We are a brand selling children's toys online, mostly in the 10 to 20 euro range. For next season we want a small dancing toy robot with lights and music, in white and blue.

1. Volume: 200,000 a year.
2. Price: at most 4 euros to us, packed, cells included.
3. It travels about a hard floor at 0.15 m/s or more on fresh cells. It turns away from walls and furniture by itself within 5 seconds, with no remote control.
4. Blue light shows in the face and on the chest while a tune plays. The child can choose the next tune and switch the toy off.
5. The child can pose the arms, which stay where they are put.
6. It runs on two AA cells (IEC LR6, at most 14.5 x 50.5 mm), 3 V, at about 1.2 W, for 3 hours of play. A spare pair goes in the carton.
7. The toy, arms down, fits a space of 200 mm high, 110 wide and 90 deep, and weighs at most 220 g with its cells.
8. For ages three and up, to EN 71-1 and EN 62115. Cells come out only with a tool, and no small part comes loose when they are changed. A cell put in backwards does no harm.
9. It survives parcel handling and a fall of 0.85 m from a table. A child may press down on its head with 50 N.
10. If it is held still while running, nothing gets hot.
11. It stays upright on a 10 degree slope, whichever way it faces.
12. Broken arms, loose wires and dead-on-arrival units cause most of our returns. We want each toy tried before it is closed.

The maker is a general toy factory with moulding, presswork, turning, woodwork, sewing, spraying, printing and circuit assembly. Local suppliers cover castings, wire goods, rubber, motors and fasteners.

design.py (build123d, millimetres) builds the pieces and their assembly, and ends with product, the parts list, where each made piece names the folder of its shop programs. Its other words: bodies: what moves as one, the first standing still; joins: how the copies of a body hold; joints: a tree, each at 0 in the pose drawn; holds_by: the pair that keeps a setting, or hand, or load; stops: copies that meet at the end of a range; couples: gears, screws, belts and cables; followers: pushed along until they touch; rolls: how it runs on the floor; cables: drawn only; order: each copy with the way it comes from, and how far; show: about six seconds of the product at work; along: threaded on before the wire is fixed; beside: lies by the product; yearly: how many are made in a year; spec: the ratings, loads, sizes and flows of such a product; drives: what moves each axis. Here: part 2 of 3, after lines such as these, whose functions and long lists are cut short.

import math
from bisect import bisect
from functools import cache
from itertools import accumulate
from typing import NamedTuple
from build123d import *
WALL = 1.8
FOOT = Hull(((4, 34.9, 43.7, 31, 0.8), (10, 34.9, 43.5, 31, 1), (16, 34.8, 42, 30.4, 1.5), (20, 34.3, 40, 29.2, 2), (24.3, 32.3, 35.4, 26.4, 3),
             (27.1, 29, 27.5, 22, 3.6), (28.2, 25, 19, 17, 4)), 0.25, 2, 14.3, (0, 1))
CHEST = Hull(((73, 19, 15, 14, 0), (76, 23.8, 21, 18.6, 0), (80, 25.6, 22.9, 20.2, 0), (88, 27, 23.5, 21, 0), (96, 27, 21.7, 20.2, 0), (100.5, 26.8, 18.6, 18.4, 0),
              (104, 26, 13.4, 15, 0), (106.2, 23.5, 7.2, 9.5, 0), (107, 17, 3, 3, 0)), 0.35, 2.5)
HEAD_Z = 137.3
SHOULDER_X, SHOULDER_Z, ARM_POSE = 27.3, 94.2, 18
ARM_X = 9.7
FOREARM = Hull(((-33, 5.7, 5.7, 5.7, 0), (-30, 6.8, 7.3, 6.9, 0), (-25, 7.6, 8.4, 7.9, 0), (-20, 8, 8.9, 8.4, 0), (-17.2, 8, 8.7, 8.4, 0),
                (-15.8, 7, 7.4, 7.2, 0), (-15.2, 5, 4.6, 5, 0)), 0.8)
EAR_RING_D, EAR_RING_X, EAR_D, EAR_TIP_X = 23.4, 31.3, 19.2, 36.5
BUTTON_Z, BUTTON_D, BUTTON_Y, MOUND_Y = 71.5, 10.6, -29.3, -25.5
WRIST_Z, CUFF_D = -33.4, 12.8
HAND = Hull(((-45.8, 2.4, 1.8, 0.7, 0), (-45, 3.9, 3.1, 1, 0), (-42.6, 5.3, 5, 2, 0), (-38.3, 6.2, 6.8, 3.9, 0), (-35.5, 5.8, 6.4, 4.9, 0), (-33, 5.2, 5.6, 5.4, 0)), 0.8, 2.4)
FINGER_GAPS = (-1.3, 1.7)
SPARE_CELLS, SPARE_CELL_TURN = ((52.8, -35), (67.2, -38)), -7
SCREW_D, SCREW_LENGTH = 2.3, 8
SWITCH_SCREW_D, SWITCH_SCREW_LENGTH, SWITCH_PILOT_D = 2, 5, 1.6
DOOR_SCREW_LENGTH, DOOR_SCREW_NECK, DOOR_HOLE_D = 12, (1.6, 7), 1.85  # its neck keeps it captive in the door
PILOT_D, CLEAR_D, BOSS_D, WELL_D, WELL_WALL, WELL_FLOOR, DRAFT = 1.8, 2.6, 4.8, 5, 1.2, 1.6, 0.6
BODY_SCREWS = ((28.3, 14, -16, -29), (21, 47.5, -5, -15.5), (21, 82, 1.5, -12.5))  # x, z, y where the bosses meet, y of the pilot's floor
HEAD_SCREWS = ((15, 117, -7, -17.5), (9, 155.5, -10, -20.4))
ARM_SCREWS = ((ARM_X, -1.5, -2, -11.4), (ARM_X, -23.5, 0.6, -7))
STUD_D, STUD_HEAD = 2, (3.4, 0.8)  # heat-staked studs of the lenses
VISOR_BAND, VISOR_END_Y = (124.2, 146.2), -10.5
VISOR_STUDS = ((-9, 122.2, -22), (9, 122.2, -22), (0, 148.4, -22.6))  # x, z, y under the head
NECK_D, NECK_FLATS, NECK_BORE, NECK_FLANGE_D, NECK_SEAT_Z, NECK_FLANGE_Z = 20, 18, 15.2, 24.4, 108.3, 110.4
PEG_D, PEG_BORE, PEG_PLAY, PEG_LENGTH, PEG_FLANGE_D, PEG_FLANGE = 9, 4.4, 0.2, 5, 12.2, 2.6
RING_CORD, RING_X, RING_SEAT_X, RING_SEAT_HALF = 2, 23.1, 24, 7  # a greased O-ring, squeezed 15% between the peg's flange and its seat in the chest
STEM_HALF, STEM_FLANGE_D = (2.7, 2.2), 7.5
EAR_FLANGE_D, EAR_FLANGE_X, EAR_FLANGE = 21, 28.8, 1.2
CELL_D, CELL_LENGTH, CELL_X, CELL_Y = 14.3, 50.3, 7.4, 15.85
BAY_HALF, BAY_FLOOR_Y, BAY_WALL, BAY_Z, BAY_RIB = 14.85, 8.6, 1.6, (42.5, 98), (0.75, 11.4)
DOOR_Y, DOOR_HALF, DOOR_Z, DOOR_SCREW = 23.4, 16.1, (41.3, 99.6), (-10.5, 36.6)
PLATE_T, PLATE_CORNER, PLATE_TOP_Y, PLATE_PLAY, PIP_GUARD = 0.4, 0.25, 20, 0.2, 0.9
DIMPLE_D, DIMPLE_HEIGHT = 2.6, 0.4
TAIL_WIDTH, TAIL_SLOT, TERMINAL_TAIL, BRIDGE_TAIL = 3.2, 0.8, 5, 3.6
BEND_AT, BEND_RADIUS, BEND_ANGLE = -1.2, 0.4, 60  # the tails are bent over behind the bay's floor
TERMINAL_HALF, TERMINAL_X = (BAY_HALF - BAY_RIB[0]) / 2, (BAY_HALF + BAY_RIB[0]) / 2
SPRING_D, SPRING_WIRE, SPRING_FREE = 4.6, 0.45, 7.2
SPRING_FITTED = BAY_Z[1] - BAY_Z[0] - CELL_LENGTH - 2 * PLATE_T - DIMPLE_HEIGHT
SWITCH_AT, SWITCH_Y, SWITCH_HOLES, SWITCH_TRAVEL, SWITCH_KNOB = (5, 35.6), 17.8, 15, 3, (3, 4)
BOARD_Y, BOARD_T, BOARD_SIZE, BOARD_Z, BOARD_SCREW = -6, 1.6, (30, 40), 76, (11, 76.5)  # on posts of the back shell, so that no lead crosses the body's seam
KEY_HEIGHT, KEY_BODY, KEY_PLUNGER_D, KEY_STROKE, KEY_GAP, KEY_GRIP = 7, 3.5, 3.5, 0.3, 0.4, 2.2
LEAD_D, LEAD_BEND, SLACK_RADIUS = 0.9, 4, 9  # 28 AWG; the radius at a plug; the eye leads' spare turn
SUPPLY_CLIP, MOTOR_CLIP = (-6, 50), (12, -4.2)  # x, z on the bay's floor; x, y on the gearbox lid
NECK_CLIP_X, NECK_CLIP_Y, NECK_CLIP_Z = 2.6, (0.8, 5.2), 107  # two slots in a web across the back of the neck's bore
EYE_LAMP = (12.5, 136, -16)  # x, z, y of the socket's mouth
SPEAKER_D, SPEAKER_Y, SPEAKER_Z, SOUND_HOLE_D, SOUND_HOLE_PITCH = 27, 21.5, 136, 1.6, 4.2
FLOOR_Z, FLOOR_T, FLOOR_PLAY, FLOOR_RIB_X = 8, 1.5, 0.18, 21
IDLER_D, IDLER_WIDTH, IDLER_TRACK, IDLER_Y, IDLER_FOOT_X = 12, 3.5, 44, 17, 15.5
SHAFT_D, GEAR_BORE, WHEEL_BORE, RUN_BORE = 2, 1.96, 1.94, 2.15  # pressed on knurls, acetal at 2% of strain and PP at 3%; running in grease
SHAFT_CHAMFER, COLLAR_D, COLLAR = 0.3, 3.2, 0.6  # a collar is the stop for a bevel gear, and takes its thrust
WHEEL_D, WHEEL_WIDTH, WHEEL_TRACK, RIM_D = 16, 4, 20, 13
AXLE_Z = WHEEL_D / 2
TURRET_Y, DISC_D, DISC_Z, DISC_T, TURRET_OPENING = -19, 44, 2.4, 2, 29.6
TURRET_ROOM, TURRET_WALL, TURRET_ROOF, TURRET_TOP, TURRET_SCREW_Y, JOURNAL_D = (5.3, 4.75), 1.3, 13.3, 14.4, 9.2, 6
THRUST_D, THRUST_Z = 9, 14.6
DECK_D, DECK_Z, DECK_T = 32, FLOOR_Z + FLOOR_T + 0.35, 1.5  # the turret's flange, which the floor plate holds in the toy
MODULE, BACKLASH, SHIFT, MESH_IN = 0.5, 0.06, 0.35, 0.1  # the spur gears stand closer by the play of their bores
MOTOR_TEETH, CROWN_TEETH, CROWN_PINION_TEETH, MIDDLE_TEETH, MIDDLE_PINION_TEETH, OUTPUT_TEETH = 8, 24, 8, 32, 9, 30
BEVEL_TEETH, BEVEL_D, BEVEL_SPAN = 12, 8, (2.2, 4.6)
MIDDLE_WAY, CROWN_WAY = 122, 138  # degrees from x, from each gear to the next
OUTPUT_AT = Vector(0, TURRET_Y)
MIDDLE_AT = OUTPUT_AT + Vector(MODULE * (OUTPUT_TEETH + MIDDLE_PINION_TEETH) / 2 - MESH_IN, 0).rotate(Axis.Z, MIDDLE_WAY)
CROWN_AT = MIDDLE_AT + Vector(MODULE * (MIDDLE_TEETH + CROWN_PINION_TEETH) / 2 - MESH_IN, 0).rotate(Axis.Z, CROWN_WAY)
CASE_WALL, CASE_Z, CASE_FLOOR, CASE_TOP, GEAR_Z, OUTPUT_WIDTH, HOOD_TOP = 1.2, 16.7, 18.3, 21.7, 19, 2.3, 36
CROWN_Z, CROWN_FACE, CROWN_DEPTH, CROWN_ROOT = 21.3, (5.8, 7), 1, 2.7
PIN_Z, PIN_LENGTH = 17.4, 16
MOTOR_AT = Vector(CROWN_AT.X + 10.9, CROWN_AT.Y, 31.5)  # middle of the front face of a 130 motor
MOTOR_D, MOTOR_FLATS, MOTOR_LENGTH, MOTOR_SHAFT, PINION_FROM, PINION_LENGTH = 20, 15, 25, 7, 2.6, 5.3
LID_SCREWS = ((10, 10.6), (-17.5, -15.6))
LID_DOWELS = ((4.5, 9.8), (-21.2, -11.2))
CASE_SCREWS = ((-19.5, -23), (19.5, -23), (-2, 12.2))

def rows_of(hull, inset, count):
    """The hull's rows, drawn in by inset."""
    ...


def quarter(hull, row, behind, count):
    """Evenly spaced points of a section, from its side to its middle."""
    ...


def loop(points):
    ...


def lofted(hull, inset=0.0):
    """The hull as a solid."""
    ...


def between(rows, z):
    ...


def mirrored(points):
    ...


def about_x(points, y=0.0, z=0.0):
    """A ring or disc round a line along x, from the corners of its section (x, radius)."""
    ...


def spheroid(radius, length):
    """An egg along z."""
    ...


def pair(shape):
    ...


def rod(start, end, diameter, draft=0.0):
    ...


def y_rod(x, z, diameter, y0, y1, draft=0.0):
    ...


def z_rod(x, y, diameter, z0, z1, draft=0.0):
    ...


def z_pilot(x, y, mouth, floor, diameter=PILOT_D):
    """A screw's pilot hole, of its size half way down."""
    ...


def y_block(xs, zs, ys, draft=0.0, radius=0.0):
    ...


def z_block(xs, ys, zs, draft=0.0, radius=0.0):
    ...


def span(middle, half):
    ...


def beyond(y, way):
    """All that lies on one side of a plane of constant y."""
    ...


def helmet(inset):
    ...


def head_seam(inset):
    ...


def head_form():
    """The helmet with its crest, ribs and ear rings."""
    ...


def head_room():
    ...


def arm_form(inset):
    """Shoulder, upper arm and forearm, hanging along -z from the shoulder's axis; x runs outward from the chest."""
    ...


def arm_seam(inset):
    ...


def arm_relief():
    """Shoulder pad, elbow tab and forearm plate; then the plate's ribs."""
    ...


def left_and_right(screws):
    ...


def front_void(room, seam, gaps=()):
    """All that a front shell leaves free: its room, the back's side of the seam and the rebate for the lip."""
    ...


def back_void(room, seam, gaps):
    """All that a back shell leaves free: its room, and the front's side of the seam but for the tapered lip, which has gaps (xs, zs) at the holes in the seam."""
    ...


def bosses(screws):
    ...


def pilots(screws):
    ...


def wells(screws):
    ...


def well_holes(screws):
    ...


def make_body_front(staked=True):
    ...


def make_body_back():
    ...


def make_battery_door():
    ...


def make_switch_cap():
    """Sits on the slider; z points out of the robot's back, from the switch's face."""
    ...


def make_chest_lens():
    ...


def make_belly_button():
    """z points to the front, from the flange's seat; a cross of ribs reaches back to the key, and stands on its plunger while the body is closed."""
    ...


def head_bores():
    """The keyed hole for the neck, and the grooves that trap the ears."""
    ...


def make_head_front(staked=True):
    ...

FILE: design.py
def make_head_back():
    screws = left_and_right(HEAD_SCREWS)
    with BuildPart() as seat:
        add(y_rod(0, SPEAKER_Z, SPEAKER_D + 2.6, SPEAKER_Y - 2.6, 32, 1))
        add([y_rod(0, SPEAKER_Z, SPEAKER_D + 0.2, SPEAKER_Y, 15), y_rod(0, SPEAKER_Z, SPEAKER_D - 2, 20, 33, -1)], mode=Mode.SUBTRACT)
    with BuildPart() as void:
        add(back_void(head_room(), head_seam, [((-32, 32), span(HEAD_Z, EAR_RING_D / 2)), (span(0, NECK_FLANGE_D / 2 + 1), (105, 114))]))
        add([*wells(screws), seat.part], mode=Mode.SUBTRACT)
    with BuildPart() as shell:
        add(head_form())
        add(void.part, mode=Mode.SUBTRACT)
        add([*head_bores(), *well_holes(screws)], mode=Mode.SUBTRACT)
        with BuildSketch(Plane.XZ.offset(-SPEAKER_Y)):
            with Locations((0, SPEAKER_Z)):
                Circle(SOUND_HOLE_D / 2)
                for circle in (1, 2):
                    with PolarLocations(circle * SOUND_HOLE_PITCH, 6 * circle):
                        Circle(SOUND_HOLE_D / 2)
        extrude(amount=-10, mode=Mode.SUBTRACT)
    return shell.part


def make_visor():
    """Lies on the helmet's inner face; two sockets hold the lamps behind the eyes."""
    lamps = left_and_right([EYE_LAMP])
    with BuildPart() as blank:
        add(y_block((-30, 30), VISOR_BAND, (-32, VISOR_END_Y), 2))
        add([y_block(span(x, 2.8), (z - 2.8, z + 5) if z < HEAD_Z else (z - 5, z + 2.8), (-32, -14), 2, 2.4) for x, z, _ in VISOR_STUDS])
    with BuildPart() as room:
        add(helmet(WALL + 1.5))
        add([*(y_rod(x, z, 5.1, y, -32, 2 * DRAFT).cut(y_rod(x, z, 3.18, y + 1, -33, -DRAFT)) for x, z, y in lamps), *(y_rod(x, z, 4.2, y, -32) for x, z, y in VISOR_STUDS)], mode=Mode.SUBTRACT)
    with BuildPart() as visor:
        add(helmet(WALL + 0.05))
        add(blank.part, mode=Mode.INTERSECT)
        add(room.part, mode=Mode.SUBTRACT)
        add([y_rod(x, z, STUD_D + 0.2, y + 1, -32) for x, z, y in VISOR_STUDS], mode=Mode.SUBTRACT)
    return visor.part


def make_ear_cap():
    r, height = EAR_D / 2, EAR_TIP_X - EAR_FLANGE_X
    with BuildPart() as ear:
        with BuildSketch(Plane.XZ):
            with BuildLine():
                Polyline((r - 1.6, 3.4), (r - 1.5, 0), (EAR_FLANGE_D / 2, 0), (EAR_FLANGE_D / 2, EAR_FLANGE), (r, EAR_FLANGE), (r - 0.1, 4))
                Spline((r - 0.1, 4), (r - 2.2, 6), (r - 5.6, 7.3), (0, height), tangents=((-0.45, 1), (-1, 0)))
                Line((0, height), (0, height - 1.5))
                Spline((0, height - 1.5), (r - 6, 5.85), (r - 3.1, 4.8), (r - 1.6, 3.4), tangents=((1, 0), (0.5, -1)))
            make_face()
        revolve(axis=Axis.Z)
    return ear.part


# ---------------------------------------------------------------- arms; the left one is on +x
@cache
def arm_skin():
    """The arm with its flanged shoulder peg and its cuff."""
    peg, flange, cuff = PEG_D / 2, PEG_FLANGE_D / 2, CUFF_D / 2
    collar = CHEST.rows[4][1] - SHOULDER_X + 0.02  # bears on the chest
    with BuildPart() as skin:
        add(arm_form(0))
        add(about_x([(1, 0), (1, flange), (collar + 0.04, flange), (collar, peg), (-PEG_LENGTH, peg), (-PEG_LENGTH - 0.04, flange),
                     (-PEG_LENGTH - PEG_FLANGE, flange), (-PEG_LENGTH - PEG_FLANGE - 0.2, 0)]))
        with BuildSketch(Plane((ARM_X, 0, WRIST_Z), (0.6, 0.8, 0), (0.8, -0.6, 0))):
            with BuildLine():
                Polyline((cuff - 0.9, 0.2), (0, 0), (0, 3), (cuff - 0.4, 3), (cuff, 1.3))
                ThreePointArc((cuff, 1.3), (cuff - 0.25, 0.55), (cuff - 0.9, 0.2))
            make_face()
        revolve(axis=Axis((ARM_X, 0, 0), (0, 0, 1)))
    return skin.part


def arm_bores():
    """The peg's bore and the oblong hole for the hand's stem."""
    return [rod(Vector(-9, 0, 0), Vector(4, 0, 0), PEG_BORE), z_block(span(ARM_X, STEM_HALF[1] + 0.1), span(0, STEM_HALF[0] + 0.1), (WRIST_Z - 1, WRIST_Z + 3.5))]


@cache
def make_left_arm_front():
    relief, ribs = arm_relief()
    with BuildPart() as void:
        add(front_void(arm_form(WALL), arm_seam))
        add(bosses(ARM_SCREWS), mode=Mode.SUBTRACT)
    with BuildPart() as shell:
        add(arm_skin())
        add(relief)
        add(ribs)
        add(void.part, mode=Mode.SUBTRACT)
        add([*arm_bores(), *pilots(ARM_SCREWS)], mode=Mode.SUBTRACT)
    return shell.part


@cache
def make_left_arm_back():
    with BuildPart() as void:
        add(back_void(arm_form(WALL), arm_seam, [((-1, 4), span(0, PEG_FLANGE_D / 2 + 0.2)), (span(ARM_X, 3), span(WRIST_Z, 4))]))
        add(wells(ARM_SCREWS), mode=Mode.SUBTRACT)
    with BuildPart() as shell:
        add(arm_skin())
        add(void.part, mode=Mode.SUBTRACT)
        add([*arm_bores(), *well_holes(ARM_SCREWS)], mode=Mode.SUBTRACT)
    return shell.part


def palm_hollow(grow=0.0):
    rows = ((8, 4), (0.6, 3.5), (-3.2, 2.7), (-4.4, 1.5))  # y, radius
    return Solid.make_loft([Wire.make_circle(r + grow, Plane((0, y - grow * (y < 0), -38.6), z_dir=(0, 1, 0))) for y, r in rows], ruled=True)


@cache
def make_left_hand():
    """A mitten, hollow from the palm's side (+y), with the thumb on -x and an oblong flanged stem."""
    neck_z = FOREARM.rows[0][0] + WALL + 0.1
    with BuildPart() as hand:
        add(lofted(HAND))
        add(Pos(-4.7, 0, -39.6) * Rot(0, 10, 0) * spheroid(2.1, 4.3))
        with BuildSketch(Plane.YZ):
            Polygon((-9, WRIST_Z - 0.2), (0, WRIST_Z - 0.05), (9, WRIST_Z - 0.2), (9, -30), (-9, -30), align=None)
        extrude(amount=9, both=True, mode=Mode.SUBTRACT)
        add(z_block(span(0, STEM_HALF[0]), span(0, STEM_HALF[1]), (WRIST_Z - 1, neck_z + 0.5)))
        with BuildSketch(Plane.XZ):
            Polygon((0, neck_z - 0.05), (STEM_FLANGE_D / 2, neck_z + 0.05), (STEM_FLANGE_D / 2, neck_z + 1.5), (0, neck_z + 1.6), align=None)
        revolve(axis=Axis.Z)
        add(palm_hollow(), mode=Mode.SUBTRACT)
        add([y_block(span(x, 0.5), (-49, -44.2), (-8, 8), 0, 0.45) for x in FINGER_GAPS], mode=Mode.SUBTRACT)
    return hand.part


def mirror_image(piece):
    with BuildPart() as image:
        mirror(piece, Plane.YZ)
    return image.part


def make_right_arm_front():
    return mirror_image(make_left_arm_front())


def make_right_arm_back():
    return mirror_image(make_left_arm_back())


def make_right_hand():
    return mirror_image(make_left_hand())


# ---------------------------------------------------------------- gears, each with a tooth on +x
def involute(angle):
    return math.tan(angle) - angle


def half_tooth(teeth, shift, radius):
    """Half the angle that a tooth of 20 degrees takes up at that radius."""
    pressure = math.radians(20)
    base = MODULE * teeth / 2 * math.cos(pressure)
    thickness = MODULE * (math.pi / 2 + 2 * shift * math.tan(pressure)) - BACKLASH
    return thickness / (MODULE * teeth) + involute(pressure) - involute(math.acos(min(base / radius, 1)))


def toothed(teeth, flank):
    """The outline of a gear from three points (radius, angle) of its flank, root to tip."""
    def at(k, way, i):
        radius, angle = flank[i]
        return Vector(radius, 0).rotate(Axis.Z, 360 * k / teeth + way * math.degrees(angle))
    edges = []
    for k in range(teeth):
        edges += [Edge.make_three_point_arc(*(at(k, -1, i) for i in (0, 1, 2))), Edge.make_line(at(k, -1, 2), at(k, 1, 2)),
                  Edge.make_three_point_arc(*(at(k, 1, i) for i in (2, 1, 0))), Edge.make_line(at(k, 1, 0), at(k + 1, -1, 0))]
    return Face(Wire(edges))


def spur(teeth):
    """Pinions are shifted out and stubbed, wheels shifted in as far."""
    shift, addendum = (SHIFT, 0.75) if teeth < 17 else (-SHIFT, 1)
    pitch = MODULE * teeth / 2
    root, tip = pitch + MODULE * (shift - 1.4), pitch + MODULE * (shift + addendum)
    return toothed(teeth, [(r, half_tooth(teeth, shift, r)) for r in (root, (root + 2 * tip) / 3, tip)])


def make_motor_pinion():
    """Closed at its far end, which stops on the motor's shaft."""
    with BuildPart() as pinion:
        extrude(spur(MOTOR_TEETH), PINION_LENGTH, dir=(0, 0, 1))
        add(z_rod(0, 0, GEAR_BORE, 0, MOTOR_SHAFT - PINION_FROM), mode=Mode.SUBTRACT)
    return pinion.part


def crown_tooth(floor):
    """A face tooth: at each radius it is the rack that the motor pinion rolls on."""
    base, sections = MODULE * MOTOR_TEETH / 2 * math.cos(math.radians(20)), []
    for radius in CROWN_FACE:
        rolling = radius * MOTOR_TEETH / CROWN_TEETH
        slope = math.tan(math.acos(base / rolling))
        half = math.pi * radius / CROWN_TEETH - rolling * half_tooth(MOTOR_TEETH, SHIFT, rolling) - 1.6 * BACKLASH
        foot, top = (half + slope * (below_axis - rolling) for below_axis in (CROWN_ROOT, CROWN_ROOT - CROWN_DEPTH))
        sections.append(Wire.make_polygon([(radius, -foot, floor), (radius, foot, floor), (radius, top, floor + CROWN_DEPTH), (radius, -top, floor + CROWN_DEPTH)]))
    return Solid.make_loft(sections, ruled=True)


def make_crown_gear():
    floor = MOTOR_AT.Z - CROWN_ROOT - CROWN_Z
    with BuildPart() as gear:
        extrude(spur(CROWN_PINION_TEETH), floor - 1.2, dir=(0, 0, 1))
        with BuildSketch(Plane.XY.offset(floor)):
            Circle(CROWN_FACE[1] + 0.15)
        extrude(amount=-1.2)
        with BuildSketch(Plane.XY.offset(floor)):
            Circle(1.9)
        extrude(amount=1.2)
        with PolarLocations(0, CROWN_TEETH):
            add(crown_tooth(floor))
        Hole(RUN_BORE / 2)
    return gear.part


def make_middle_gear():
    with BuildPart() as gear:
        extrude(spur(MIDDLE_PINION_TEETH), 2.6, dir=(0, 0, 1))
        with BuildSketch(Plane.XY.offset(2.6)):
            add(spur(MIDDLE_TEETH))
        extrude(amount=1.9)
        Hole(RUN_BORE / 2)
    return gear.part


def make_output_gear():
    """Pressed on until it is flush with the shaft's end."""
    with BuildPart() as gear:
        with BuildSketch():
            add(spur(OUTPUT_TEETH))
            Circle(GEAR_BORE / 2, mode=Mode.SUBTRACT)
        extrude(amount=OUTPUT_WIDTH)
    return gear.part


def make_bevel_gear():
    """One of a pair of mitre gears; the origin is the apex of its cones. Its teeth are those of the spur gear on the back cone."""
    virtual = BEVEL_TEETH * math.sqrt(2)
    pitch = MODULE * virtual / 2
    flank = []
    for radius in (pitch - 1.2 * MODULE, pitch + 0.2 * MODULE, pitch + 0.9 * MODULE):
        flank.append((radius / (2 * pitch - radius), half_tooth(virtual, 0, radius) * math.sqrt(2)))
    with BuildPart() as gear:
        loft([toothed(BEVEL_TEETH, [(r * z, a) for r, a in flank]).moved(Pos(0, 0, z)) for z in BEVEL_SPAN], ruled=True)
        Cylinder(BEVEL_D / 2, 12, mode=Mode.INTERSECT)
        Hole(GEAR_BORE / 2, 6)
    return gear.part


def meshed(driver_turn, driver_teeth, teeth, way):
    """The turn of a gear that lies in that direction from its driver and meshes with it."""
    return way + 180 + (180 - (driver_turn - way) * driver_teeth) / teeth


# ---------------------------------------------------------------- gearbox, drawn where it stands
GEAR_ROOMS = ((OUTPUT_AT, 8.3), (MIDDLE_AT, 8.8), (CROWN_AT, 7.7))
MOTOR_ROOM = MOTOR_D / 2 + 0.35
MOTOR_END_X = MOTOR_AT.X + MOTOR_LENGTH
LID_END_X = MOTOR_END_X - 4.5


def gearbox_plan(grow, gears, to_x):
    """The room of some gears and of the motor, as far as to_x."""
    with BuildSketch() as plan:
        for centre, radius in gears:
            with Locations(centre):
                Circle(radius + grow)
        with Locations((CROWN_AT.X + 3 - grow, MOTOR_AT.Y)):
            RectangleRounded(to_x - CROWN_AT.X - 3 + 2 * grow, 2 * (MOTOR_ROOM + grow), grow, align=(Align.MIN, Align.CENTER))
    return plan.sketch


def gearbox_form(levels, grow, gears, to_x):
    """The same plan between two levels, narrowing toward the second."""
    return z_block((CROWN_AT.X + 3 - grow, to_x + grow), span(MOTOR_AT.Y, MOTOR_ROOM + grow), levels, -1, grow).fuse(
        *(z_rod(centre.X, centre.Y, 2 * (radius + grow), *levels, -1) for centre, radius in gears))


def can_section(grow=0.0):
    with BuildSketch() as section:
        Circle(MOTOR_D / 2 + grow)
        Rectangle(2 * MOTOR_D, MOTOR_FLATS, mode=Mode.INTERSECT)
    return section.sketch


MOTOR_PLACE = Plane(MOTOR_AT, x_dir=(0, -1, 0), z_dir=(-1, 0, 0))


def make_gearbox_case():
    floor, pins = CASE_FLOOR, ((MIDDLE_AT, GEAR_Z - 0.1), (CROWN_AT, CROWN_Z - 0.1))
    with BuildPart() as cradle:
        add([z_block(span(x, 0.5), span(MOTOR_AT.Y, 9.2), (MOTOR_AT.Z - 3, floor), DRAFT) for x in (MOTOR_AT.X + 8, MOTOR_AT.X + 18)])
        extrude(MOTOR_PLACE * can_section(0.03), -MOTOR_LENGTH, mode=Mode.SUBTRACT)
        add(z_block((MOTOR_END_X + 0.2, MOTOR_END_X + 1.2), span(MOTOR_AT.Y, 9), (MOTOR_AT.Z - 1.5, CASE_TOP - 0.5), DRAFT))
        add(rod(MOTOR_AT + (20, 0, 0), MOTOR_AT + (30, 0, 0), 10.4), mode=Mode.SUBTRACT)
    with BuildPart() as case:
        with BuildSketch(Plane.XY.offset(CASE_Z)):
            add(gearbox_plan(CASE_WALL + 0.3, GEAR_ROOMS, MOTOR_END_X + 0.2))
            Polygon((-22.6, -26), (22.6, -26), (22.6, 0), (19.8, IDLER_Y + 2.5), (-19.8, IDLER_Y + 2.5), (-24, -9), align=None)
            fillet([v for v in vertices() if abs(v.Y + 26) < 1e-6 and abs(v.X) > 20 or v.Y > IDLER_Y], 2.5)
        extrude(amount=CASE_FLOOR - CASE_Z)
        add(gearbox_form((floor, CASE_TOP), CASE_WALL, GEAR_ROOMS, MOTOR_END_X + 0.2))
        add([z_rod(x, y, BOSS_D, end, level, DRAFT) for x, y in LID_SCREWS for end, level in ((CASE_TOP, CASE_Z), (CASE_Z - 3.2, CASE_Z))])
        add([z_rod(x, y, 3.6, CASE_TOP, floor, DRAFT).fuse(z_rod(x, y, 1.8, CASE_TOP, CASE_TOP + 1.4)) for x, y in LID_DOWELS])
        add(gearbox_form((CASE_TOP, floor), 0, GEAR_ROOMS, MOTOR_END_X + 0.2), mode=Mode.SUBTRACT)
        add(cradle.part)
        add([z_rod(at.X, at.Y, 4.2, top, floor, DRAFT) for at, top in pins])
        add(z_rod(0, TURRET_Y, THRUST_D + 0.6, THRUST_Z, CASE_Z, DRAFT))  # stands on the turret's shoulder
        add([z_block(span(x, 3), span(IDLER_Y, 0.85), (IDLER_D / 2 + SHAFT_D / 2, CASE_Z), DRAFT) for x in (-IDLER_FOOT_X, IDLER_FOOT_X)])  # feet that bear on the idler axle
        add([z_rod(0, TURRET_Y, JOURNAL_D + 0.16, 12, 21), *(z_rod(at.X, at.Y, SHAFT_D + 0.04, PIN_Z, 23) for at, _ in pins)], mode=Mode.SUBTRACT)
        add([*(z_rod(x, y, PILOT_D, CASE_Z, end, DRAFT) for x, y in LID_SCREWS for end in (12, 23)), *(z_rod(x, y, CLEAR_D, 15, 20) for x, y in CASE_SCREWS)], mode=Mode.SUBTRACT)
    return case.part


def past_lid():
    """All beyond the lid's open end, which leans 4 degrees and leaves the motor's tags free."""
    return z_block((LID_END_X, 40), (-30, 30), (CASE_TOP - 1, 45), 4)


def make_gearbox_lid():
    plate_top, can_top = CASE_TOP + CASE_WALL, MOTOR_AT.Z + MOTOR_FLATS / 2
    pins = ((MIDDLE_AT, GEAR_Z + 4.8), (CROWN_AT, MOTOR_AT.Z - CROWN_ROOT + 1.45))
    with BuildPart() as room:
        add(gearbox_form((CASE_TOP, HOOD_TOP - CASE_WALL), 0, GEAR_ROOMS[1:], LID_END_X + 5))
        add(z_block((MOTOR_AT.X - 0.15, LID_END_X + 6), span(MOTOR_AT.Y, MOTOR_ROOM - 0.35), (HOOD_TOP - 2, can_top + 0.3), -1))
        add([z_rod(at.X, at.Y, 4.2, z, HOOD_TOP, DRAFT) for at, z in pins], mode=Mode.SUBTRACT)
        add(z_block((MOTOR_AT.X - 1.3, MOTOR_AT.X - 0.25), span(MOTOR_AT.Y, 8), (MOTOR_AT.Z - 3, HOOD_TOP), DRAFT), mode=Mode.SUBTRACT)
        add(z_block((MIDDLE_AT.X, MOTOR_AT.X - 0.7), span(MIDDLE_AT.Y, 1.6), (MOTOR_AT.Z - 2.5, HOOD_TOP), DRAFT), mode=Mode.SUBTRACT)
        add([z_block(span(x, 0.5), span(MOTOR_AT.Y, 6), (can_top, can_top + 1)) for x in (MOTOR_AT.X + 8, MOTOR_AT.X + 18)], mode=Mode.SUBTRACT)
        add(z_block((MOTOR_AT.X - 1.8, MOTOR_AT.X + 0.5), span(MOTOR_AT.Y, 3.1), (MOTOR_AT.Z + 3.1, CASE_TOP + 2), DRAFT))
        add([z_rod(at.X, at.Y, SHAFT_D + 0.02, PIN_Z + PIN_LENGTH + 0.2, z - 0.5, DRAFT) for at, z in pins])
    with BuildPart() as lid:
        with BuildSketch(Plane.XY.offset(CASE_TOP)):
            add(gearbox_plan(CASE_WALL + 0.3, GEAR_ROOMS, LID_END_X))
            for screw, dowel in zip(LID_SCREWS, LID_DOWELS):
                reach_ = Vector(screw) - Vector(dowel)
                with Locations((Vector(screw) + Vector(dowel)) / 2):
                    SlotCenterToCenter(reach_.length, 6.4, rotation=math.degrees(math.atan2(reach_.Y, reach_.X)))
            Polygon(LID_SCREWS[1], LID_DOWELS[1], CROWN_AT, MIDDLE_AT, align=None)
        extrude(amount=CASE_WALL)
        front = TURRET_Y - GEAR_ROOMS[0][1] - CASE_WALL
        with BuildSketch(Plane.YZ):  # clears the valley between the toes
            Polygon((front + 1.8, plate_top + 0.1), (front - 0.6, plate_top + 0.1), (front - 0.6, plate_top - 0.7), align=None)
        extrude(amount=10, both=True, mode=Mode.SUBTRACT)
        add(gearbox_form((plate_top, HOOD_TOP), CASE_WALL, GEAR_ROOMS[1:], LID_END_X + 3))
        add(z_block((MOTOR_AT.X - 1.4, LID_END_X + 3), span(MOTOR_AT.Y, MOTOR_ROOM + 0.85), (HOOD_TOP, can_top + 1.5), -1, 1.2))
        add([z_block(span(MOTOR_CLIP[0], 0.6), span(MOTOR_CLIP[1] + way * (LEAD_D + 0.65), 0.6), (can_top + 4.5, can_top + 1), DRAFT) for way in (1, -1)])
        add(room.part, mode=Mode.SUBTRACT)
        add(past_lid(), mode=Mode.SUBTRACT)
        add([*(z_rod(x, y, CLEAR_D, 20, 24) for x, y in LID_SCREWS), *(z_rod(x, y, 2, 20, 24) for x, y in LID_DOWELS)], mode=Mode.SUBTRACT)
    return lid.part


def make_floor_plate():
    row, top = between(rows_of(FOOT, WALL + 0.3, 120), FLOOR_Z + FLOOR_T), FLOOR_Z + FLOOR_T
    right = quarter(FOOT, row, True, 12)[:0:-1] + quarter(FOOT, row, False, 16)
    trough = IDLER_TRACK / 2 - IDLER_WIDTH / 2 - 0.3
    with BuildPart() as plate:
        extrude(Face(loop(right + [Vector(-p.X, p.Y, p.Z) for p in right[-2:0:-1]])), FLOOR_T, dir=(0, 0, -1))
        add([z_rod(x, y, BOSS_D, CASE_Z, top, DRAFT) for x, y in CASE_SCREWS])
        add(pair(z_block(span(FLOOR_RIB_X, 0.55), (-36.5, 8), (CASE_Z - 0.7, top), DRAFT)))
        add(z_block(span(0, trough - 0.1), span(IDLER_Y, 2.4), (IDLER_D / 2 - 2.6, FLOOR_Z), DRAFT))
        add(z_block(span(0, trough + 1), span(IDLER_Y, 1.15), (IDLER_D / 2 - 1.35, top), DRAFT), mode=Mode.SUBTRACT)
        with BuildSketch(Plane.XY.offset(FLOOR_Z)):
            with Locations((0, TURRET_Y)):
                Circle(TURRET_OPENING / 2)
            with Locations((-IDLER_TRACK / 2, IDLER_Y), (IDLER_TRACK / 2, IDLER_Y)):
                RectangleRounded(IDLER_WIDTH + 0.6, IDLER_D + 0.8, 0.3)
            with GridLocations(2 * IDLER_AXLE_HALF, 0, 2, 1), Locations((0, IDLER_Y)):  # for the axle's head, either way round
                Rectangle(2 * HEAD_HEIGHT + 0.8, AXLE_HEAD_D + 0.6)
        extrude(amount=FLOOR_T, mode=Mode.SUBTRACT)
        add([z_pilot(x, y, CASE_Z, top - 0.4) for x, y in CASE_SCREWS], mode=Mode.SUBTRACT)
    return plate.part


# ---------------------------------------------------------------- turret, round its own axis
TURRET_SCREWS = ((0, -TURRET_SCREW_Y), (0, TURRET_SCREW_Y))


def axle_seat():
    return rod(Vector(-8, 0, AXLE_Z), Vector(8, 0, AXLE_Z), RUN_BORE)


def turret_box(grow, levels, draft, radius):
    """The room of the bevel gears, or the walls round it."""
    return z_block(*(span(0, half + grow) for half in TURRET_ROOM), levels, draft, radius)


def make_turret_body():
    boss_top, wall_x = AXLE_Z + 7.9, TURRET_ROOM[0] + TURRET_WALL
    window_x = (WHEEL_TRACK + WHEEL_WIDTH) / 2 + 0.5
    with BuildPart() as turret:
        with BuildSketch(Plane.XY.offset(DECK_Z)):
            Circle(DECK_D / 2)
            with GridLocations(window_x + wall_x + 0.1, 0, 2, 1):
                RectangleRounded(window_x - wall_x - 0.1, WHEEL_D + 0.4, 0.6, mode=Mode.SUBTRACT)
        extrude(amount=DECK_T)
        add([turret_box(TURRET_WALL, (DECK_Z, end), -DRAFT, 1.5) for end in (AXLE_Z, TURRET_TOP)])
        add([z_rod(x, y, BOSS_D, end, DECK_Z, DRAFT) for x, y in TURRET_SCREWS for end in (AXLE_Z, boss_top)])
        add(z_block(span(0, 0.6), span(0, TURRET_SCREW_Y), (TURRET_TOP - 0.5, AXLE_Z + 0.2)))
        add([z_rod(0, 0, THRUST_D, TURRET_TOP, THRUST_Z), z_rod(0, 0, JOURNAL_D, THRUST_Z, GEAR_Z - 0.15, -DRAFT)])
        chamfer(turret.edges().sort_by(Axis.Z)[-1], 0.3)
        add(turret_box(0, (TURRET_ROOF, AXLE_Z), DRAFT, 0.5), mode=Mode.SUBTRACT)
        add([axle_seat(), z_rod(0, 0, RUN_BORE, AXLE_Z, GEAR_Z)], mode=Mode.SUBTRACT)
        add([z_pilot(x, y, AXLE_Z, boss_top - 0.9) for x, y in TURRET_SCREWS], mode=Mode.SUBTRACT)
    return turret.part


def make_turret_cover():
    top = DISC_Z + DISC_T
    with BuildPart() as cover:
        with BuildSketch(Plane.XY.offset(DISC_Z)):
            Circle(DISC_D / 2)
            with GridLocations(WHEEL_TRACK, 0, 2, 1):
                RectangleRounded(WHEEL_WIDTH + 1, WHEEL_D - 0.8, 0.6, mode=Mode.SUBTRACT)
        extrude(amount=DISC_T)
        add([turret_box(TURRET_WALL, (AXLE_Z, top), DRAFT, 1.5), *(z_rod(x, y, WELL_D + 2 * WELL_WALL, AXLE_Z, top, DRAFT) for x, y in TURRET_SCREWS)])
        add([turret_box(0.05, (AXLE_Z, DISC_Z + 1.2), -DRAFT, 0.5), axle_seat()], mode=Mode.SUBTRACT)
        add([z_rod(x, y, WELL_D, AXLE_Z - WELL_FLOOR, DISC_Z, DRAFT).fuse(z_rod(x, y, CLEAR_D, DISC_Z + 1, AXLE_Z)) for x, y in TURRET_SCREWS], mode=Mode.SUBTRACT)
    return cover.part


# ---------------------------------------------------------------- wheels and shafts, along z; a pressed wheel is flush with its axle's end
HUB = WHEEL_TRACK / 2 - WHEEL_WIDTH / 2 - TURRET_ROOM[0] - TURRET_WALL - 0.2
AXLE_HALF, IDLER_AXLE_HALF = WHEEL_TRACK / 2 + WHEEL_WIDTH / 2, IDLER_TRACK / 2 + IDLER_WIDTH / 2
DRIVE_SHAFT_Z = AXLE_Z + 2
DRIVE_SHAFT_LENGTH = GEAR_Z + OUTPUT_WIDTH - DRIVE_SHAFT_Z
SHAFT_COLLAR_AT, AXLE_COLLAR_AT = AXLE_Z + BEVEL_SPAN[1] - DRIVE_SHAFT_Z, AXLE_HALF + BEVEL_SPAN[1]
AXLE_HEAD_D, HEAD_HEIGHT = 3.4, 0.8  # keeps the free idler on its axle
TYRE_FLANGE = 0.8

def make_drive_wheel():
    """z = 0 is the inner face, with the tyre's flange; the hub reaches on toward the turret."""
    rim, bore = RIM_D / 2, WHEEL_BORE / 2
    with BuildPart() as wheel:
        with BuildSketch(Plane.XZ):
            Polygon((bore, -HUB), (2.1, -HUB), (2.2, 0), (rim + 0.7, 0), (rim + 0.7, TYRE_FLANGE), (rim, TYRE_FLANGE), (rim - 0.04, WHEEL_WIDTH - 0.3), (rim - 0.3, WHEEL_WIDTH),
                    (rim - 1.2, WHEEL_WIDTH), (rim - 1.3, 1.3), (2.3, 1.3), (2.2, WHEEL_WIDTH), (bore, WHEEL_WIDTH), align=None)
        revolve(axis=Axis.Z)
    return wheel.part


def make_tyre():
    with BuildPart() as tyre:
        with BuildSketch():
            Circle(WHEEL_D / 2)
            Circle(RIM_D / 2 - 0.18, mode=Mode.SUBTRACT)
        extrude(amount=WHEEL_WIDTH - TYRE_FLANGE)
        fillet(tyre.edges().filter_by(GeomType.CIRCLE).group_by(SortBy.RADIUS)[-1], 0.6)
    return tyre.part


def idler(bore, hub):
    rim = IDLER_D / 2
    with BuildPart() as wheel:
        with BuildSketch(Plane.XZ):
            Polygon((bore / 2, 0), (rim - 0.4, 0), (rim, 0.4), (rim, IDLER_WIDTH - 0.4), (rim - 0.4, IDLER_WIDTH), (rim - 1.3, IDLER_WIDTH), (rim - 1.4, 1.3), (2.3, 1.3),
                    (2.2, hub), (bore / 2, hub), align=None)
        revolve(axis=Axis.Z)
    return wheel.part


def make_idler_wheel():
    return idler(WHEEL_BORE, IDLER_WIDTH)


def make_free_idler():
    """It turns on the axle, so that the body can swing round."""
    return idler(RUN_BORE, IDLER_WIDTH - 0.1)


def shaft(length, collar_at=None):
    """Steel wire with chamfered ends, knurled where gears and wheels are pressed on. It has a collar, or else a head at z = 0."""
    with BuildPart() as wire:
        Cylinder(SHAFT_D / 2, length, align=(Align.CENTER, Align.CENTER, Align.MIN))
        chamfer(wire.edges().filter_by(GeomType.CIRCLE).sort_by(Axis.Z)[0 if collar_at else 1:], SHAFT_CHAMFER)
        if collar_at:
            add(z_rod(0, 0, COLLAR_D, collar_at, collar_at + COLLAR))
        else:
            Cylinder(AXLE_HEAD_D / 2, HEAD_HEIGHT, align=(Align.CENTER, Align.CENTER, Align.MAX))
            fillet(wire.edges().sort_by(Axis.Z)[0], SHAFT_CHAMFER)
    return wire.part


def make_drive_shaft():
    return shaft(DRIVE_SHAFT_LENGTH, SHAFT_COLLAR_AT)


def make_drive_axle():
    return shaft(2 * AXLE_HALF, AXLE_COLLAR_AT)


def make_idler_axle():
    return shaft(2 * IDLER_AXLE_HALF)


# ---------------------------------------------------------------- contacts and board; the plates lie flat, y = 0 at the bay's floor
def plate_outline(half, tail_x, tail):
    """The right half of a contact, with its tail or half of it."""
    height, edge, inner, outer = PLATE_TOP_Y - BAY_FLOOR_Y, half - PLATE_PLAY, tail_x - TAIL_WIDTH / 2, tail_x + TAIL_WIDTH / 2
    inner_side = [(inner, 0), (inner, 0.5 - tail), (inner + 0.5, -tail)] if tail_x else []
    return [*inner_side, (outer - 0.5, -tail), (outer, 0.5 - tail), (outer, 0), (edge - 0.5, 0), (edge, 0.5), (edge, height - 2), (edge - 2, height)]


TERMINAL_OUTLINE, BRIDGE_OUTLINE = plate_outline(TERMINAL_HALF, 0, TERMINAL_TAIL), plate_outline(BAY_HALF, TERMINAL_X, BRIDGE_TAIL)
TAIL_HOLE_D, TAIL_HOLE_Y, DIMPLE_Y = 1, 1.6 - TERMINAL_TAIL, CELL_Y - BAY_FLOOR_Y
BEND_LENGTH = math.radians(BEND_ANGLE) * (BEND_RADIUS + PLATE_T / 2)


def bend_axis(way):
    """For a tail that is bent toward +z (way 1) or -z."""
    return Axis((0, BEND_AT, PLATE_T / 2 + way * (BEND_RADIUS + PLATE_T / 2)), (-way, 0, 0))


def flat_contact(outline, dimples, way, holes=()):
    """The dimples stand at these x, on the cells' axes, toward +z (way 1) or -z."""
    face, behind = PLATE_T * (way > 0), PLATE_T * (way < 0)
    with BuildPart() as plate:
        with BuildSketch():
            Polygon(*outline, *mirrored(outline), align=None)
            fillet(vertices(), PLATE_CORNER)
            for at in holes:
                with Locations(at):
                    Circle(TAIL_HOLE_D / 2, mode=Mode.SUBTRACT)
        extrude(amount=PLATE_T)
        for level, mode in ((face, Mode.ADD), (behind, Mode.SUBTRACT)):
            add([z_rod(x, DIMPLE_Y, DIMPLE_D, level + way * DIMPLE_HEIGHT, level, 45) for x in dimples], mode=mode)
    return plate.part


def bent_contact(flat, way):
    ends = [end.moved(Pos(0, BEND_LENGTH, 0)).rotate(bend_axis(way), BEND_ANGLE) for end in (flat & beyond(BEND_AT - BEND_LENGTH, -1)).solids()]
    with BuildPart() as plate:
        add(flat & beyond(BEND_AT, 1))
        revolve(plate.faces().group_by(Axis.Y)[0], bend_axis(way), BEND_ANGLE)
        add(ends)
    return plate.part


def make_terminal_plate(fitted=True):
    flat = flat_contact(TERMINAL_OUTLINE, [0], 1, [(0, TAIL_HOLE_Y)])
    return bent_contact(flat, 1) if fitted else flat


def make_bridge_plate(fitted=True):
    flat = flat_contact(BRIDGE_OUTLINE, [-TERMINAL_X, TERMINAL_X], -1)
    return bent_contact(flat, -1) if fitted else flat


def make_contact_spring():
    with BuildPart() as spring:
        with BuildSketch():
            Circle(SPRING_D / 2)
            Circle(SPRING_D / 2 - SPRING_WIRE, mode=Mode.SUBTRACT)
        extrude(amount=SPRING_FITTED)
    return spring.part


BOARD_PLACE = Plane((0, BOARD_Y, BOARD_Z), x_dir=(1, 0, 0), z_dir=(0, -1, 0))
BOARD_HOLES, BOARD_HOLE_D = [(way * BOARD_SCREW[0], BOARD_SCREW[1] - BOARD_Z) for way in (1, -1)], 2.6
BOARD_CORNER = 1.5


class Connector(NamedTuple):
    """A side-entry JST socket with its mouth on the board's lower (edge -1) or upper edge. No two are alike, so a plug fits only its own."""
    series: str
    ways: int
    x: float
    edge: int


CONNECTORS = {"Supply": Connector("PH", 2, -6, -1), "Motor": Connector("PH", 3, 6, -1), "Speaker": Connector("ZH", 2, -7.5, 1), "Eye": Connector("ZH", 4, 7.5, 1)}
PITCH, AMPS = {"PH": 2, "ZH": 1.5}, {"PH": 2, "ZH": 1}
SOCKET = {"PH": (5.9, 6, 5.5), "ZH": (4.5, 6, 3.7)}  # width beyond the outer contacts, depth, height
PLUG = {"PH": (2.6, 4.8, 3.4, 2), "ZH": (2.2, 4, 2.2, 1.2)}  # the same of the part that goes in, and the length that stays outside
MOUTH_Y = BOARD_SIZE[1] / 2 - 0.8


def make_sound_board():
    with BuildPart() as board:
        with BuildSketch():
            RectangleRounded(*BOARD_SIZE, BOARD_CORNER)
            with Locations(*BOARD_HOLES):
                Circle(BOARD_HOLE_D / 2, mode=Mode.SUBTRACT)
        extrude(amount=BOARD_T)
    return board.part


# ---------------------------------------------------------------- bought parts
def stack(*steps):
    """Cylinders on the z axis: (diameter, from, to)."""
    with BuildPart() as part:
        add([z_rod(0, 0, *step) for step in steps])
    return part.part


def tapping_screw(diameter, length, head_d, head, neck=None):
    """A pan head with a cross recess; neck: diameter and length of a plain waist under it, on a screw with a blunt end."""
    r, rim = diameter / 2, head_d / 2
    under_head = [(r, -neck[1]), (neck[0] / 2, -neck[1]), (neck[0] / 2, 0)] if neck else [(r, 0)]
    tip = [(0.7 * r, -length), (r, 0.5 - length)] if neck else [(0.2 * r, -length), (r, 0.8 * diameter - length)]
    with BuildPart() as screw:
        with BuildSketch(Plane.XZ):
            Polygon((0, -length), *tip, *under_head, (rim, 0), (rim, 0.58 * head), (0.67 * rim, head), (0, head), align=None)
        revolve(axis=Axis.Z)
        with BuildSketch(Plane.XY.offset(head)):
            Rectangle(rim, 0.5)
            Rectangle(0.5, rim)
        extrude(amount=-1, mode=Mode.SUBTRACT)
    return screw.part


def make_screw():
    return tapping_screw(SCREW_D, SCREW_LENGTH, 4.4, 1.91)


def make_door_screw():
    return tapping_screw(SCREW_D, DOOR_SCREW_LENGTH, 4.4, 1.91, DOOR_SCREW_NECK)


def make_switch_screw():
    return tapping_screw(SWITCH_SCREW_D, SWITCH_SCREW_LENGTH, 3.8, 1.66)


def make_motor_can():
    with BuildPart() as can:
        extrude(can_section(), -MOTOR_LENGTH)
        add(stack((6, 0, 1.6), (10, -MOTOR_LENGTH - 2, -MOTOR_LENGTH)))
        add([z_block(span(x, 0.9), span(6, 0.15), (-MOTOR_LENGTH, -MOTOR_LENGTH - 2.2)) for x in (-3.5, 3.5)])
        add(z_rod(0, 0, SHAFT_D + 0.04, -MOTOR_LENGTH, 2), mode=Mode.SUBTRACT)
    return can.part


def make_motor_shaft():
    with BuildPart() as rotor:
        add(z_rod(0, 0, SHAFT_D, 0.1 - MOTOR_LENGTH, MOTOR_SHAFT))
        chamfer(rotor.edges().sort_by(Axis.Z)[-1], SHAFT_CHAMFER)
    return rotor.part


def make_motor_capacitor():
    """A ceramic disc whose legs lie on the motor's tags, in the motor's coordinates."""
    with BuildPart() as capacitor:
        add(z_rod(0, 8.8, 4, -MOTOR_LENGTH - 0.3, -MOTOR_LENGTH - 2.1))
        add([z_block((way * 0.5, way * 3.9), (7.6, 8), span(-MOTOR_LENGTH - 1.2, 0.2)) for way in (1, -1)])
        add([z_block(span(way * 3.5, 0.4), (6.15, 8), span(-MOTOR_LENGTH - 1.2, 0.2)) for way in (1, -1)])
    return capacitor.part


def make_gear_pin():
    with BuildPart() as pin:
        Cylinder(SHAFT_D / 2, PIN_LENGTH, align=(Align.CENTER, Align.CENTER, Align.MIN))
        chamfer(pin.edges().filter_by(GeomType.CIRCLE), 0.2)
    return pin.part


def make_friction_ring():
    with BuildPart() as o_ring:
        Torus((PEG_D + RING_CORD) / 2, RING_CORD / 2)
    return o_ring.part


def make_cell():
    with BuildPart() as cell:
        Cylinder(CELL_D / 2, CELL_LENGTH - 1.2, align=(Align.CENTER, Align.CENTER, Align.MIN))
        chamfer(cell.edges().filter_by(GeomType.CIRCLE), 0.4)
        add(z_rod(0, 0, 5.1, CELL_LENGTH - 1.2, CELL_LENGTH))
        with BuildSketch():  # the groove round the minus pole's cap
            Circle(5.5)
            Circle(4.8, mode=Mode.SUBTRACT)
        extrude(amount=0.4, mode=Mode.SUBTRACT)
    return cell.part


def make_eye_lamp():
    with BuildPart() as lamp:
        add(stack((3.8, 0, 1), (3, 1, 5.16)))
        fillet(lamp.edges().sort_by(Axis.Z)[-1], 1.4)
        add([z_block(span(x, 0.25), span(0, 0.25), (0, -4)) for x in (-1.27, 1.27)])
    return lamp.part


def make_speaker():
    """The cone's side is z = 0."""
    with BuildPart() as speaker:
        with BuildSketch(Plane.XZ):
            Polygon((0, -0.6), (SPEAKER_D / 2 - 1.5, -0.6), (SPEAKER_D / 2 - 1.5, 0), (SPEAKER_D / 2, 0), (SPEAKER_D / 2, -2.4), (8, -3.6), (6, -3.6), (6, -5.2), (0, -5.2), align=None)
        revolve(axis=Axis.Z)
        add([z_block(span(x, 1), (-10.5, -8), (-2.4, -4)) for x in (-2.5, 2.5)])
    return speaker.part


def make_switch_body():
    """In the outline of an SS-12F15; z = 0 is the face of its mounting strip."""
    with BuildPart() as switch:
        with BuildSketch():
            Rectangle(19.5, 5.8)
            with GridLocations(SWITCH_HOLES, 0, 2, 1):
                Circle(1.1, mode=Mode.SUBTRACT)
        extrude(amount=-0.4)
        add([z_block(span(0, 5.2), span(0, 2.9), (0, -5)), *(z_block(span(x, 0.4), span(0, 0.2), (-5, -8)) for x in (-3, 0, 3))])
        add(z_block(span(0, (SWITCH_KNOB[0] + SWITCH_TRAVEL) / 2), span(0, SWITCH_KNOB[0] / 2 + 0.05), (0, -2)), mode=Mode.SUBTRACT)
    return switch.part


def make_switch_slider():
    with BuildPart() as slider:
        add(z_block(span(0, SWITCH_KNOB[0] / 2), span(0, SWITCH_KNOB[0] / 2), (-2, SWITCH_KNOB[1])))
    return slider.part


def make_key_body():
    """A 6 x 6 tact switch, standing on z = 0."""
    with BuildPart() as key:
        Box(6, 6, KEY_BODY, align=(Align.CENTER, Align.CENTER, Align.MIN))
        add(z_rod(0, 0, KEY_PLUNGER_D + 0.1, 1.5, KEY_BODY), mode=Mode.SUBTRACT)
    return key.part


def make_key_plunger():
    return stack((KEY_PLUNGER_D, 1.5 + KEY_STROKE, KEY_HEIGHT))


def plug_nose(name, tight=0.0):
    """What goes into the socket, with its key. The mouth is y = 0 and faces +y; z = 0 is the board."""
    series, ways, *_ = CONNECTORS[name]
    (beyond_pins, depth, height, _), middle = PLUG[series], SOCKET[series][2] / 2
    half = ((ways - 1) * PITCH[series] + beyond_pins) / 2 + tight
    return y_block(span(0, half), span(middle, height / 2 + tight), (0, -depth)).fuse(y_block(span(0, 0.5), (middle, 2 * middle), (0, -depth)))


def socket(name):
    series, ways, *_ = CONNECTORS[name]
    beyond_pins, depth, height = SOCKET[series]
    with BuildPart() as housing:
        Box((ways - 1) * PITCH[series] + beyond_pins, depth, height, align=(Align.CENTER, Align.MAX, Align.MIN))
        add(plug_nose(name), mode=Mode.SUBTRACT)
    return housing.part


def plug(name):
    series, ways, *_ = CONNECTORS[name]
    beyond_pins, _, height, outside = PLUG[series]
    with BuildPart() as housing:
        add(plug_nose(name, 0.01))
        add(y_block(span(0, ((ways - 1) * PITCH[series] + beyond_pins) / 2 + 0.5), span(SOCKET[series][2] / 2, height / 2 + 0.5), (0, outside)))
    return housing.part


def make_supply_socket():
    return socket("Supply")


def make_motor_socket():
    return socket("Motor")


def make_speaker_socket():
    return socket("Speaker")


def make_eye_socket():
    return socket("Eye")


def make_supply_plug():
    return plug("Supply")


def make_motor_plug():
    return plug("Motor")


def make_speaker_plug():
    return plug("Speaker")


def make_eye_plug():
    return plug("Eye")


# ---------------------------------------------------------------- places
def along(origin, way, x_dir=None):
    """The place whose z points that way."""
    return Plane(origin, x_dir=x_dir, z_dir=way).location


def arm_place(way):
    return Pos(way * SHOULDER_X, 0, SHOULDER_Z) * Rot(-ARM_POSE, 0, 0)


def socket_place(name):
    *_, x, edge = CONNECTORS[name]
    return BOARD_PLACE.location * Pos(x, edge * MOUTH_Y, BOARD_T) * Rot(0, 0, 90 - 90 * edge)


def seats(screws):
    return [along((x, meet + WELL_FLOOR, z), (0, 1, 0)) for x, z, meet, _ in screws]


MIDDLE_TURN = meshed(0, CROWN_PINION_TEETH, MIDDLE_TEETH, CROWN_WAY + 180)
OUTPUT_TURN = meshed(MIDDLE_TURN, MIDDLE_PINION_TEETH, OUTPUT_TEETH, MIDDLE_WAY + 180)
AXLE_AT = (0, TURRET_Y, AXLE_Z)
KEY_PLACE = along((0, BOARD_Y - BOARD_T, BUTTON_Z), (0, -1, 0), (1, 0, 0))
SWITCH_PLACE = along((SWITCH_AT[0], SWITCH_Y, SWITCH_AT[1]), (0, 1, 0), (1, 0, 0))
SLIDER_PLACE = SWITCH_PLACE * Pos(-SWITCH_TRAVEL / 2, 0, 0)  # off
WHEEL_PLACES = [along((way * (WHEEL_TRACK - WHEEL_WIDTH) / 2, TURRET_Y, AXLE_Z), (way, 0, 0)) for way in (1, -1)]
IDLER_PLACES = [along((way * (IDLER_TRACK - IDLER_WIDTH) / 2, IDLER_Y, IDLER_D / 2), (way, 0, 0)) for way in (1, -1)]
SCREW_PLACES = {
    "body": seats(left_and_right(BODY_SCREWS)),
    "head": seats(left_and_right(HEAD_SCREWS)),
    "left arm": [arm_place(1) * seat for seat in seats(ARM_SCREWS)],
    "right arm": [arm_place(-1) * seat for seat in seats([(-x, *rest) for x, *rest in ARM_SCREWS])],
    "board": [along((x, BOARD_Y - BOARD_T, z), (0, -1, 0)) for x, z in left_and_right([BOARD_SCREW])],
    "lid": [Pos(x, y, CASE_TOP + CASE_WALL) for x, y in LID_SCREWS],
    "case": [Pos(x, y, CASE_FLOOR) for x, y in CASE_SCREWS],
    "turret": [along((x, TURRET_Y + y, AXLE_Z - WELL_FLOOR), (0, 0, -1)) for x, y in TURRET_SCREWS],
}
SCREWS = {group: [f"Screw-{last - k}" for k in reversed(range(len(places)))]
          for (group, places), last in zip(SCREW_PLACES.items(), accumulate(map(len, SCREW_PLACES.values())))}

if __name__ == "__main__":
    screw, switch_screw, cell, pin, bevel, tyre, wheel = make_screw(), make_switch_screw(), make_cell(), make_gear_pin(), make_bevel_gear(), make_tyre(), make_drive_wheel()
    ear, lamp, terminal, spring, o_ring = make_ear_cap(), make_eye_lamp(), make_terminal_plate(), make_contact_spring(), make_friction_ring()
    assembly = Compound(children=[
        Location() * make_body_back(),  # Body back-1
        Location() * make_body_front(),  # Body front-1
        Location() * make_chest_lens(),  # Chest lens-1
        along((0, MOUND_Y + WALL, BUTTON_Z), (0, -1, 0), (1, 0, 0)) * make_belly_button(),  # Belly button-1
        Location() * make_head_back(),  # Head back-1
        Location() * make_head_front(),  # Head front-1
        Location() * make_visor(),  # Visor-1
        *[along((way * EAR_FLANGE_X, 0, HEAD_Z), (way, 0, 0)) * ear for way in (1, -1)],  # Ear cap
        arm_place(1) * make_left_arm_front(),  # Left arm front-1
        arm_place(1) * make_left_arm_back(),  # Left arm back-1
        arm_place(1) * Pos(ARM_X, 0, 0) * Rot(0, 0, 90) * make_left_hand(),  # Left hand-1
        arm_place(-1) * make_right_arm_front(),  # Right arm front-1
        arm_place(-1) * make_right_arm_back(),  # Right arm back-1
        arm_place(-1) * Pos(-ARM_X, 0, 0) * Rot(0, 0, -90) * make_right_hand(),  # Right hand-1
        *[along((way * RING_X, 0, SHOULDER_Z), (way, 0, 0)) * o_ring for way in (1, -1)],  # Friction ring
        Location() * make_floor_plate(),  # Floor plate-1
        along((-IDLER_AXLE_HALF, IDLER_Y, IDLER_D / 2), (1, 0, 0)) * make_idler_axle(),  # Idler axle-1
        IDLER_PLACES[0] * make_idler_wheel(),  # Idler wheel-1
        IDLER_PLACES[1] * make_free_idler(),  # Free idler-1
        Location() * make_gearbox_case(),  # Gearbox case-1
        Location() * make_gearbox_lid(),  # Gearbox lid-1
        MOTOR_PLACE.location * make_motor_can(),  # Motor can-1
        MOTOR_PLACE.location * make_motor_shaft(),  # Motor shaft-1
        MOTOR_PLACE.location * make_motor_capacitor(),  # Motor capacitor-1
        MOTOR_PLACE.location * Pos(0, 0, PINION_FROM) * Rot(0, 0, 180 / MOTOR_TEETH) * make_motor_pinion(),  # Motor pinion-1
        *[Pos(at.X, at.Y, PIN_Z) * pin for at in (CROWN_AT, MIDDLE_AT)],  # Gear pin
        Pos(CROWN_AT.X, CROWN_AT.Y, CROWN_Z) * make_crown_gear(),  # Crown gear-1
        Pos(MIDDLE_AT.X, MIDDLE_AT.Y, GEAR_Z) * Rot(0, 0, MIDDLE_TURN) * make_middle_gear(),  # Middle gear-1
        Pos(0, TURRET_Y, GEAR_Z) * Rot(0, 0, OUTPUT_TURN) * make_output_gear(),  # Output gear-1
        Pos(0, TURRET_Y, DRIVE_SHAFT_Z) * make_drive_shaft(),  # Drive shaft-1
        Pos(*AXLE_AT) * bevel,  # Bevel gear-1
        along(AXLE_AT, (1, 0, 0), (0, 0, 1)) * Rot(0, 0, 180 / BEVEL_TEETH) * bevel,  # Bevel gear-2
        Pos(0, TURRET_Y, 0) * make_turret_body(),  # Turret body-1
        Pos(0, TURRET_Y, 0) * make_turret_cover(),  # Turret cover-1
        along((-AXLE_HALF, TURRET_Y, AXLE_Z), (1, 0, 0)) * make_drive_axle(),  # Drive axle-1
        *[place * wheel for place in WHEEL_PLACES],  # Drive wheel
        *[place * Pos(0, 0, TYRE_FLANGE) * tyre for place in WHEEL_PLACES],  # Tyre
        Location() * make_battery_door(),  # Battery door-1
        along((DOOR_SCREW[0], DOOR_Y - 0.4, DOOR_SCREW[1]), (0, 1, 0)) * make_door_screw(),  # Door screw-1
        *[Pos(way * TERMINAL_X, BAY_FLOOR_Y, BAY_Z[0]) * terminal for way in (1, -1)],  # Terminal plate
        Pos(0, BAY_FLOOR_Y, BAY_Z[1] - PLATE_T) * make_bridge_plate(),  # Bridge plate-1
        Pos(TERMINAL_X, CELL_Y, BAY_Z[1] - PLATE_T - SPRING_FITTED) * spring,  # Contact spring-1
        Pos(-TERMINAL_X, CELL_Y, BAY_Z[0] + PLATE_T) * spring,  # Contact spring-2
        along((CELL_X, CELL_Y, BAY_Z[0] + PLATE_T + DIMPLE_HEIGHT + CELL_LENGTH), (0, 0, -1)) * cell,  # Cell-1
        Pos(-CELL_X, CELL_Y, BAY_Z[0] + PLATE_T + SPRING_FITTED) * cell,  # Cell-2
        *[Pos(x, y, CELL_D / 2) * Rot(0, 0, SPARE_CELL_TURN) * Rot(-90, 0, 0) * cell for x, y in SPARE_CELLS],  # Spare cell
        SWITCH_PLACE * make_switch_body(),  # Switch body-1
        SLIDER_PLACE * make_switch_slider(),  # Switch slider-1
        SLIDER_PLACE * make_switch_cap(),  # Switch cap-1
        *[SWITCH_PLACE * Pos(way * SWITCH_HOLES / 2, 0, -0.4) * Rot(180, 0, 0) * switch_screw for way in (1, -1)],  # Switch screw
        BOARD_PLACE.location * make_sound_board(),  # Sound board-1
        KEY_PLACE * make_key_body(),  # Key body-1
        KEY_PLACE * make_key_plunger(),  # Key plunger-1
        socket_place("Supply") * make_supply_socket(),  # Supply socket-1
        socket_place("Supply") * make_supply_plug(),  # Supply plug-1
        socket_place("Motor") * make_motor_socket(),  # Motor socket-1
        socket_place("Motor") * make_motor_plug(),  # Motor plug-1
        socket_place("Speaker") * make_speaker_socket(),  # Speaker socket-1
        socket_place("Speaker") * make_speaker_plug(),  # Speaker plug-1
        socket_place("Eye") * make_eye_socket(),  # Eye socket-1
        socket_place("Eye") * make_eye_plug(),  # Eye plug-1
        *[along((x, y + 1, z), (0, -1, 0), (1, 0, 0)) * lamp for x, z, y in left_and_right([EYE_LAMP])],  # Eye lamp
        along((0, SPEAKER_Y, SPEAKER_Z), (0, 1, 0), (-1, 0, 0)) * make_speaker(),  # Speaker-1
        *[place * screw for places in SCREW_PLACES.values() for place in places],  # Screw
    ])


# ---------------------------------------------------------------- the product
def made(name, material, finish, **more):
    return {name: {"folder": name.lower().replace(" ", "_"), "material": material, "finish": finish, **more}}


def put(copies, way=None, travel=0, **more):
    return {"put": [copies] if isinstance(copies, str) else copies, **({"from": list(way), "travel": travel} if way else {}), **more}


def hinge(name, on, moves, at, axis, **more):
    return {"name": name, "type": "hinge", "on": on, "moves": moves, "at": list(at), "axis": list(axis), **more}


def lead(colour, *points):
    """A stranded 28 AWG wire in PVC, through points on the frame."""
    spots = [Vector(p) for p in points]
    ways = [((b - p) / (b - p).length ** 2 - (a - p) / (a - p).length ** 2).normalized()  # along the arc through a point and its neighbours
            for a, p, b in zip([spots[2], *spots], spots, [*spots[1:], spots[-3]])]
    return {"d": LEAD_D, "finish": f"{colour} plastic", "through": [["frame", [round(v, 2) for v in p], [round(v, 3) for v in w]] for p, w in zip(spots, ways)]}


def plug_end(name, pin):
    """A lead from its contact, straight out of the plug and round the board's edge."""
    series, ways, _, edge = CONNECTORS[name]
    spot = (socket_place(name) * Pos(((ways + 1) / 2 - pin) * PITCH[series], PLUG[series][3], SOCKET[series][2] / 2)).position
    return [spot + Vector(0, 1 - math.cos(turn), edge * math.sin(turn)) * LEAD_BEND for turn in (0, math.pi / 4, math.pi / 2)]


def in_supply_clip(side):
    x, z = SUPPLY_CLIP
    return [(x + side * LEAD_D / 2, y, z + rise) for y, rise in ((4.6, -0.7), (4.2, 0.9))]


def in_motor_clip(side):
    x, y = MOTOR_CLIP
    return [(x + step, y + side * LEAD_D / 2, 41.6) for step in (-1, 1)]


def through_neck(way, side, row=0):
    """In one of the neck's two clips, where the leads lie in pairs."""
    x, y = way * NECK_CLIP_X + side * LEAD_D / 2, NECK_CLIP_Y[1] - 0.6 - row
    return [(x, y - 0.6, NECK_CLIP_Z - 2.6), (x, y, NECK_CLIP_Z), (x, y, NECK_CLIP_Z + 4)]
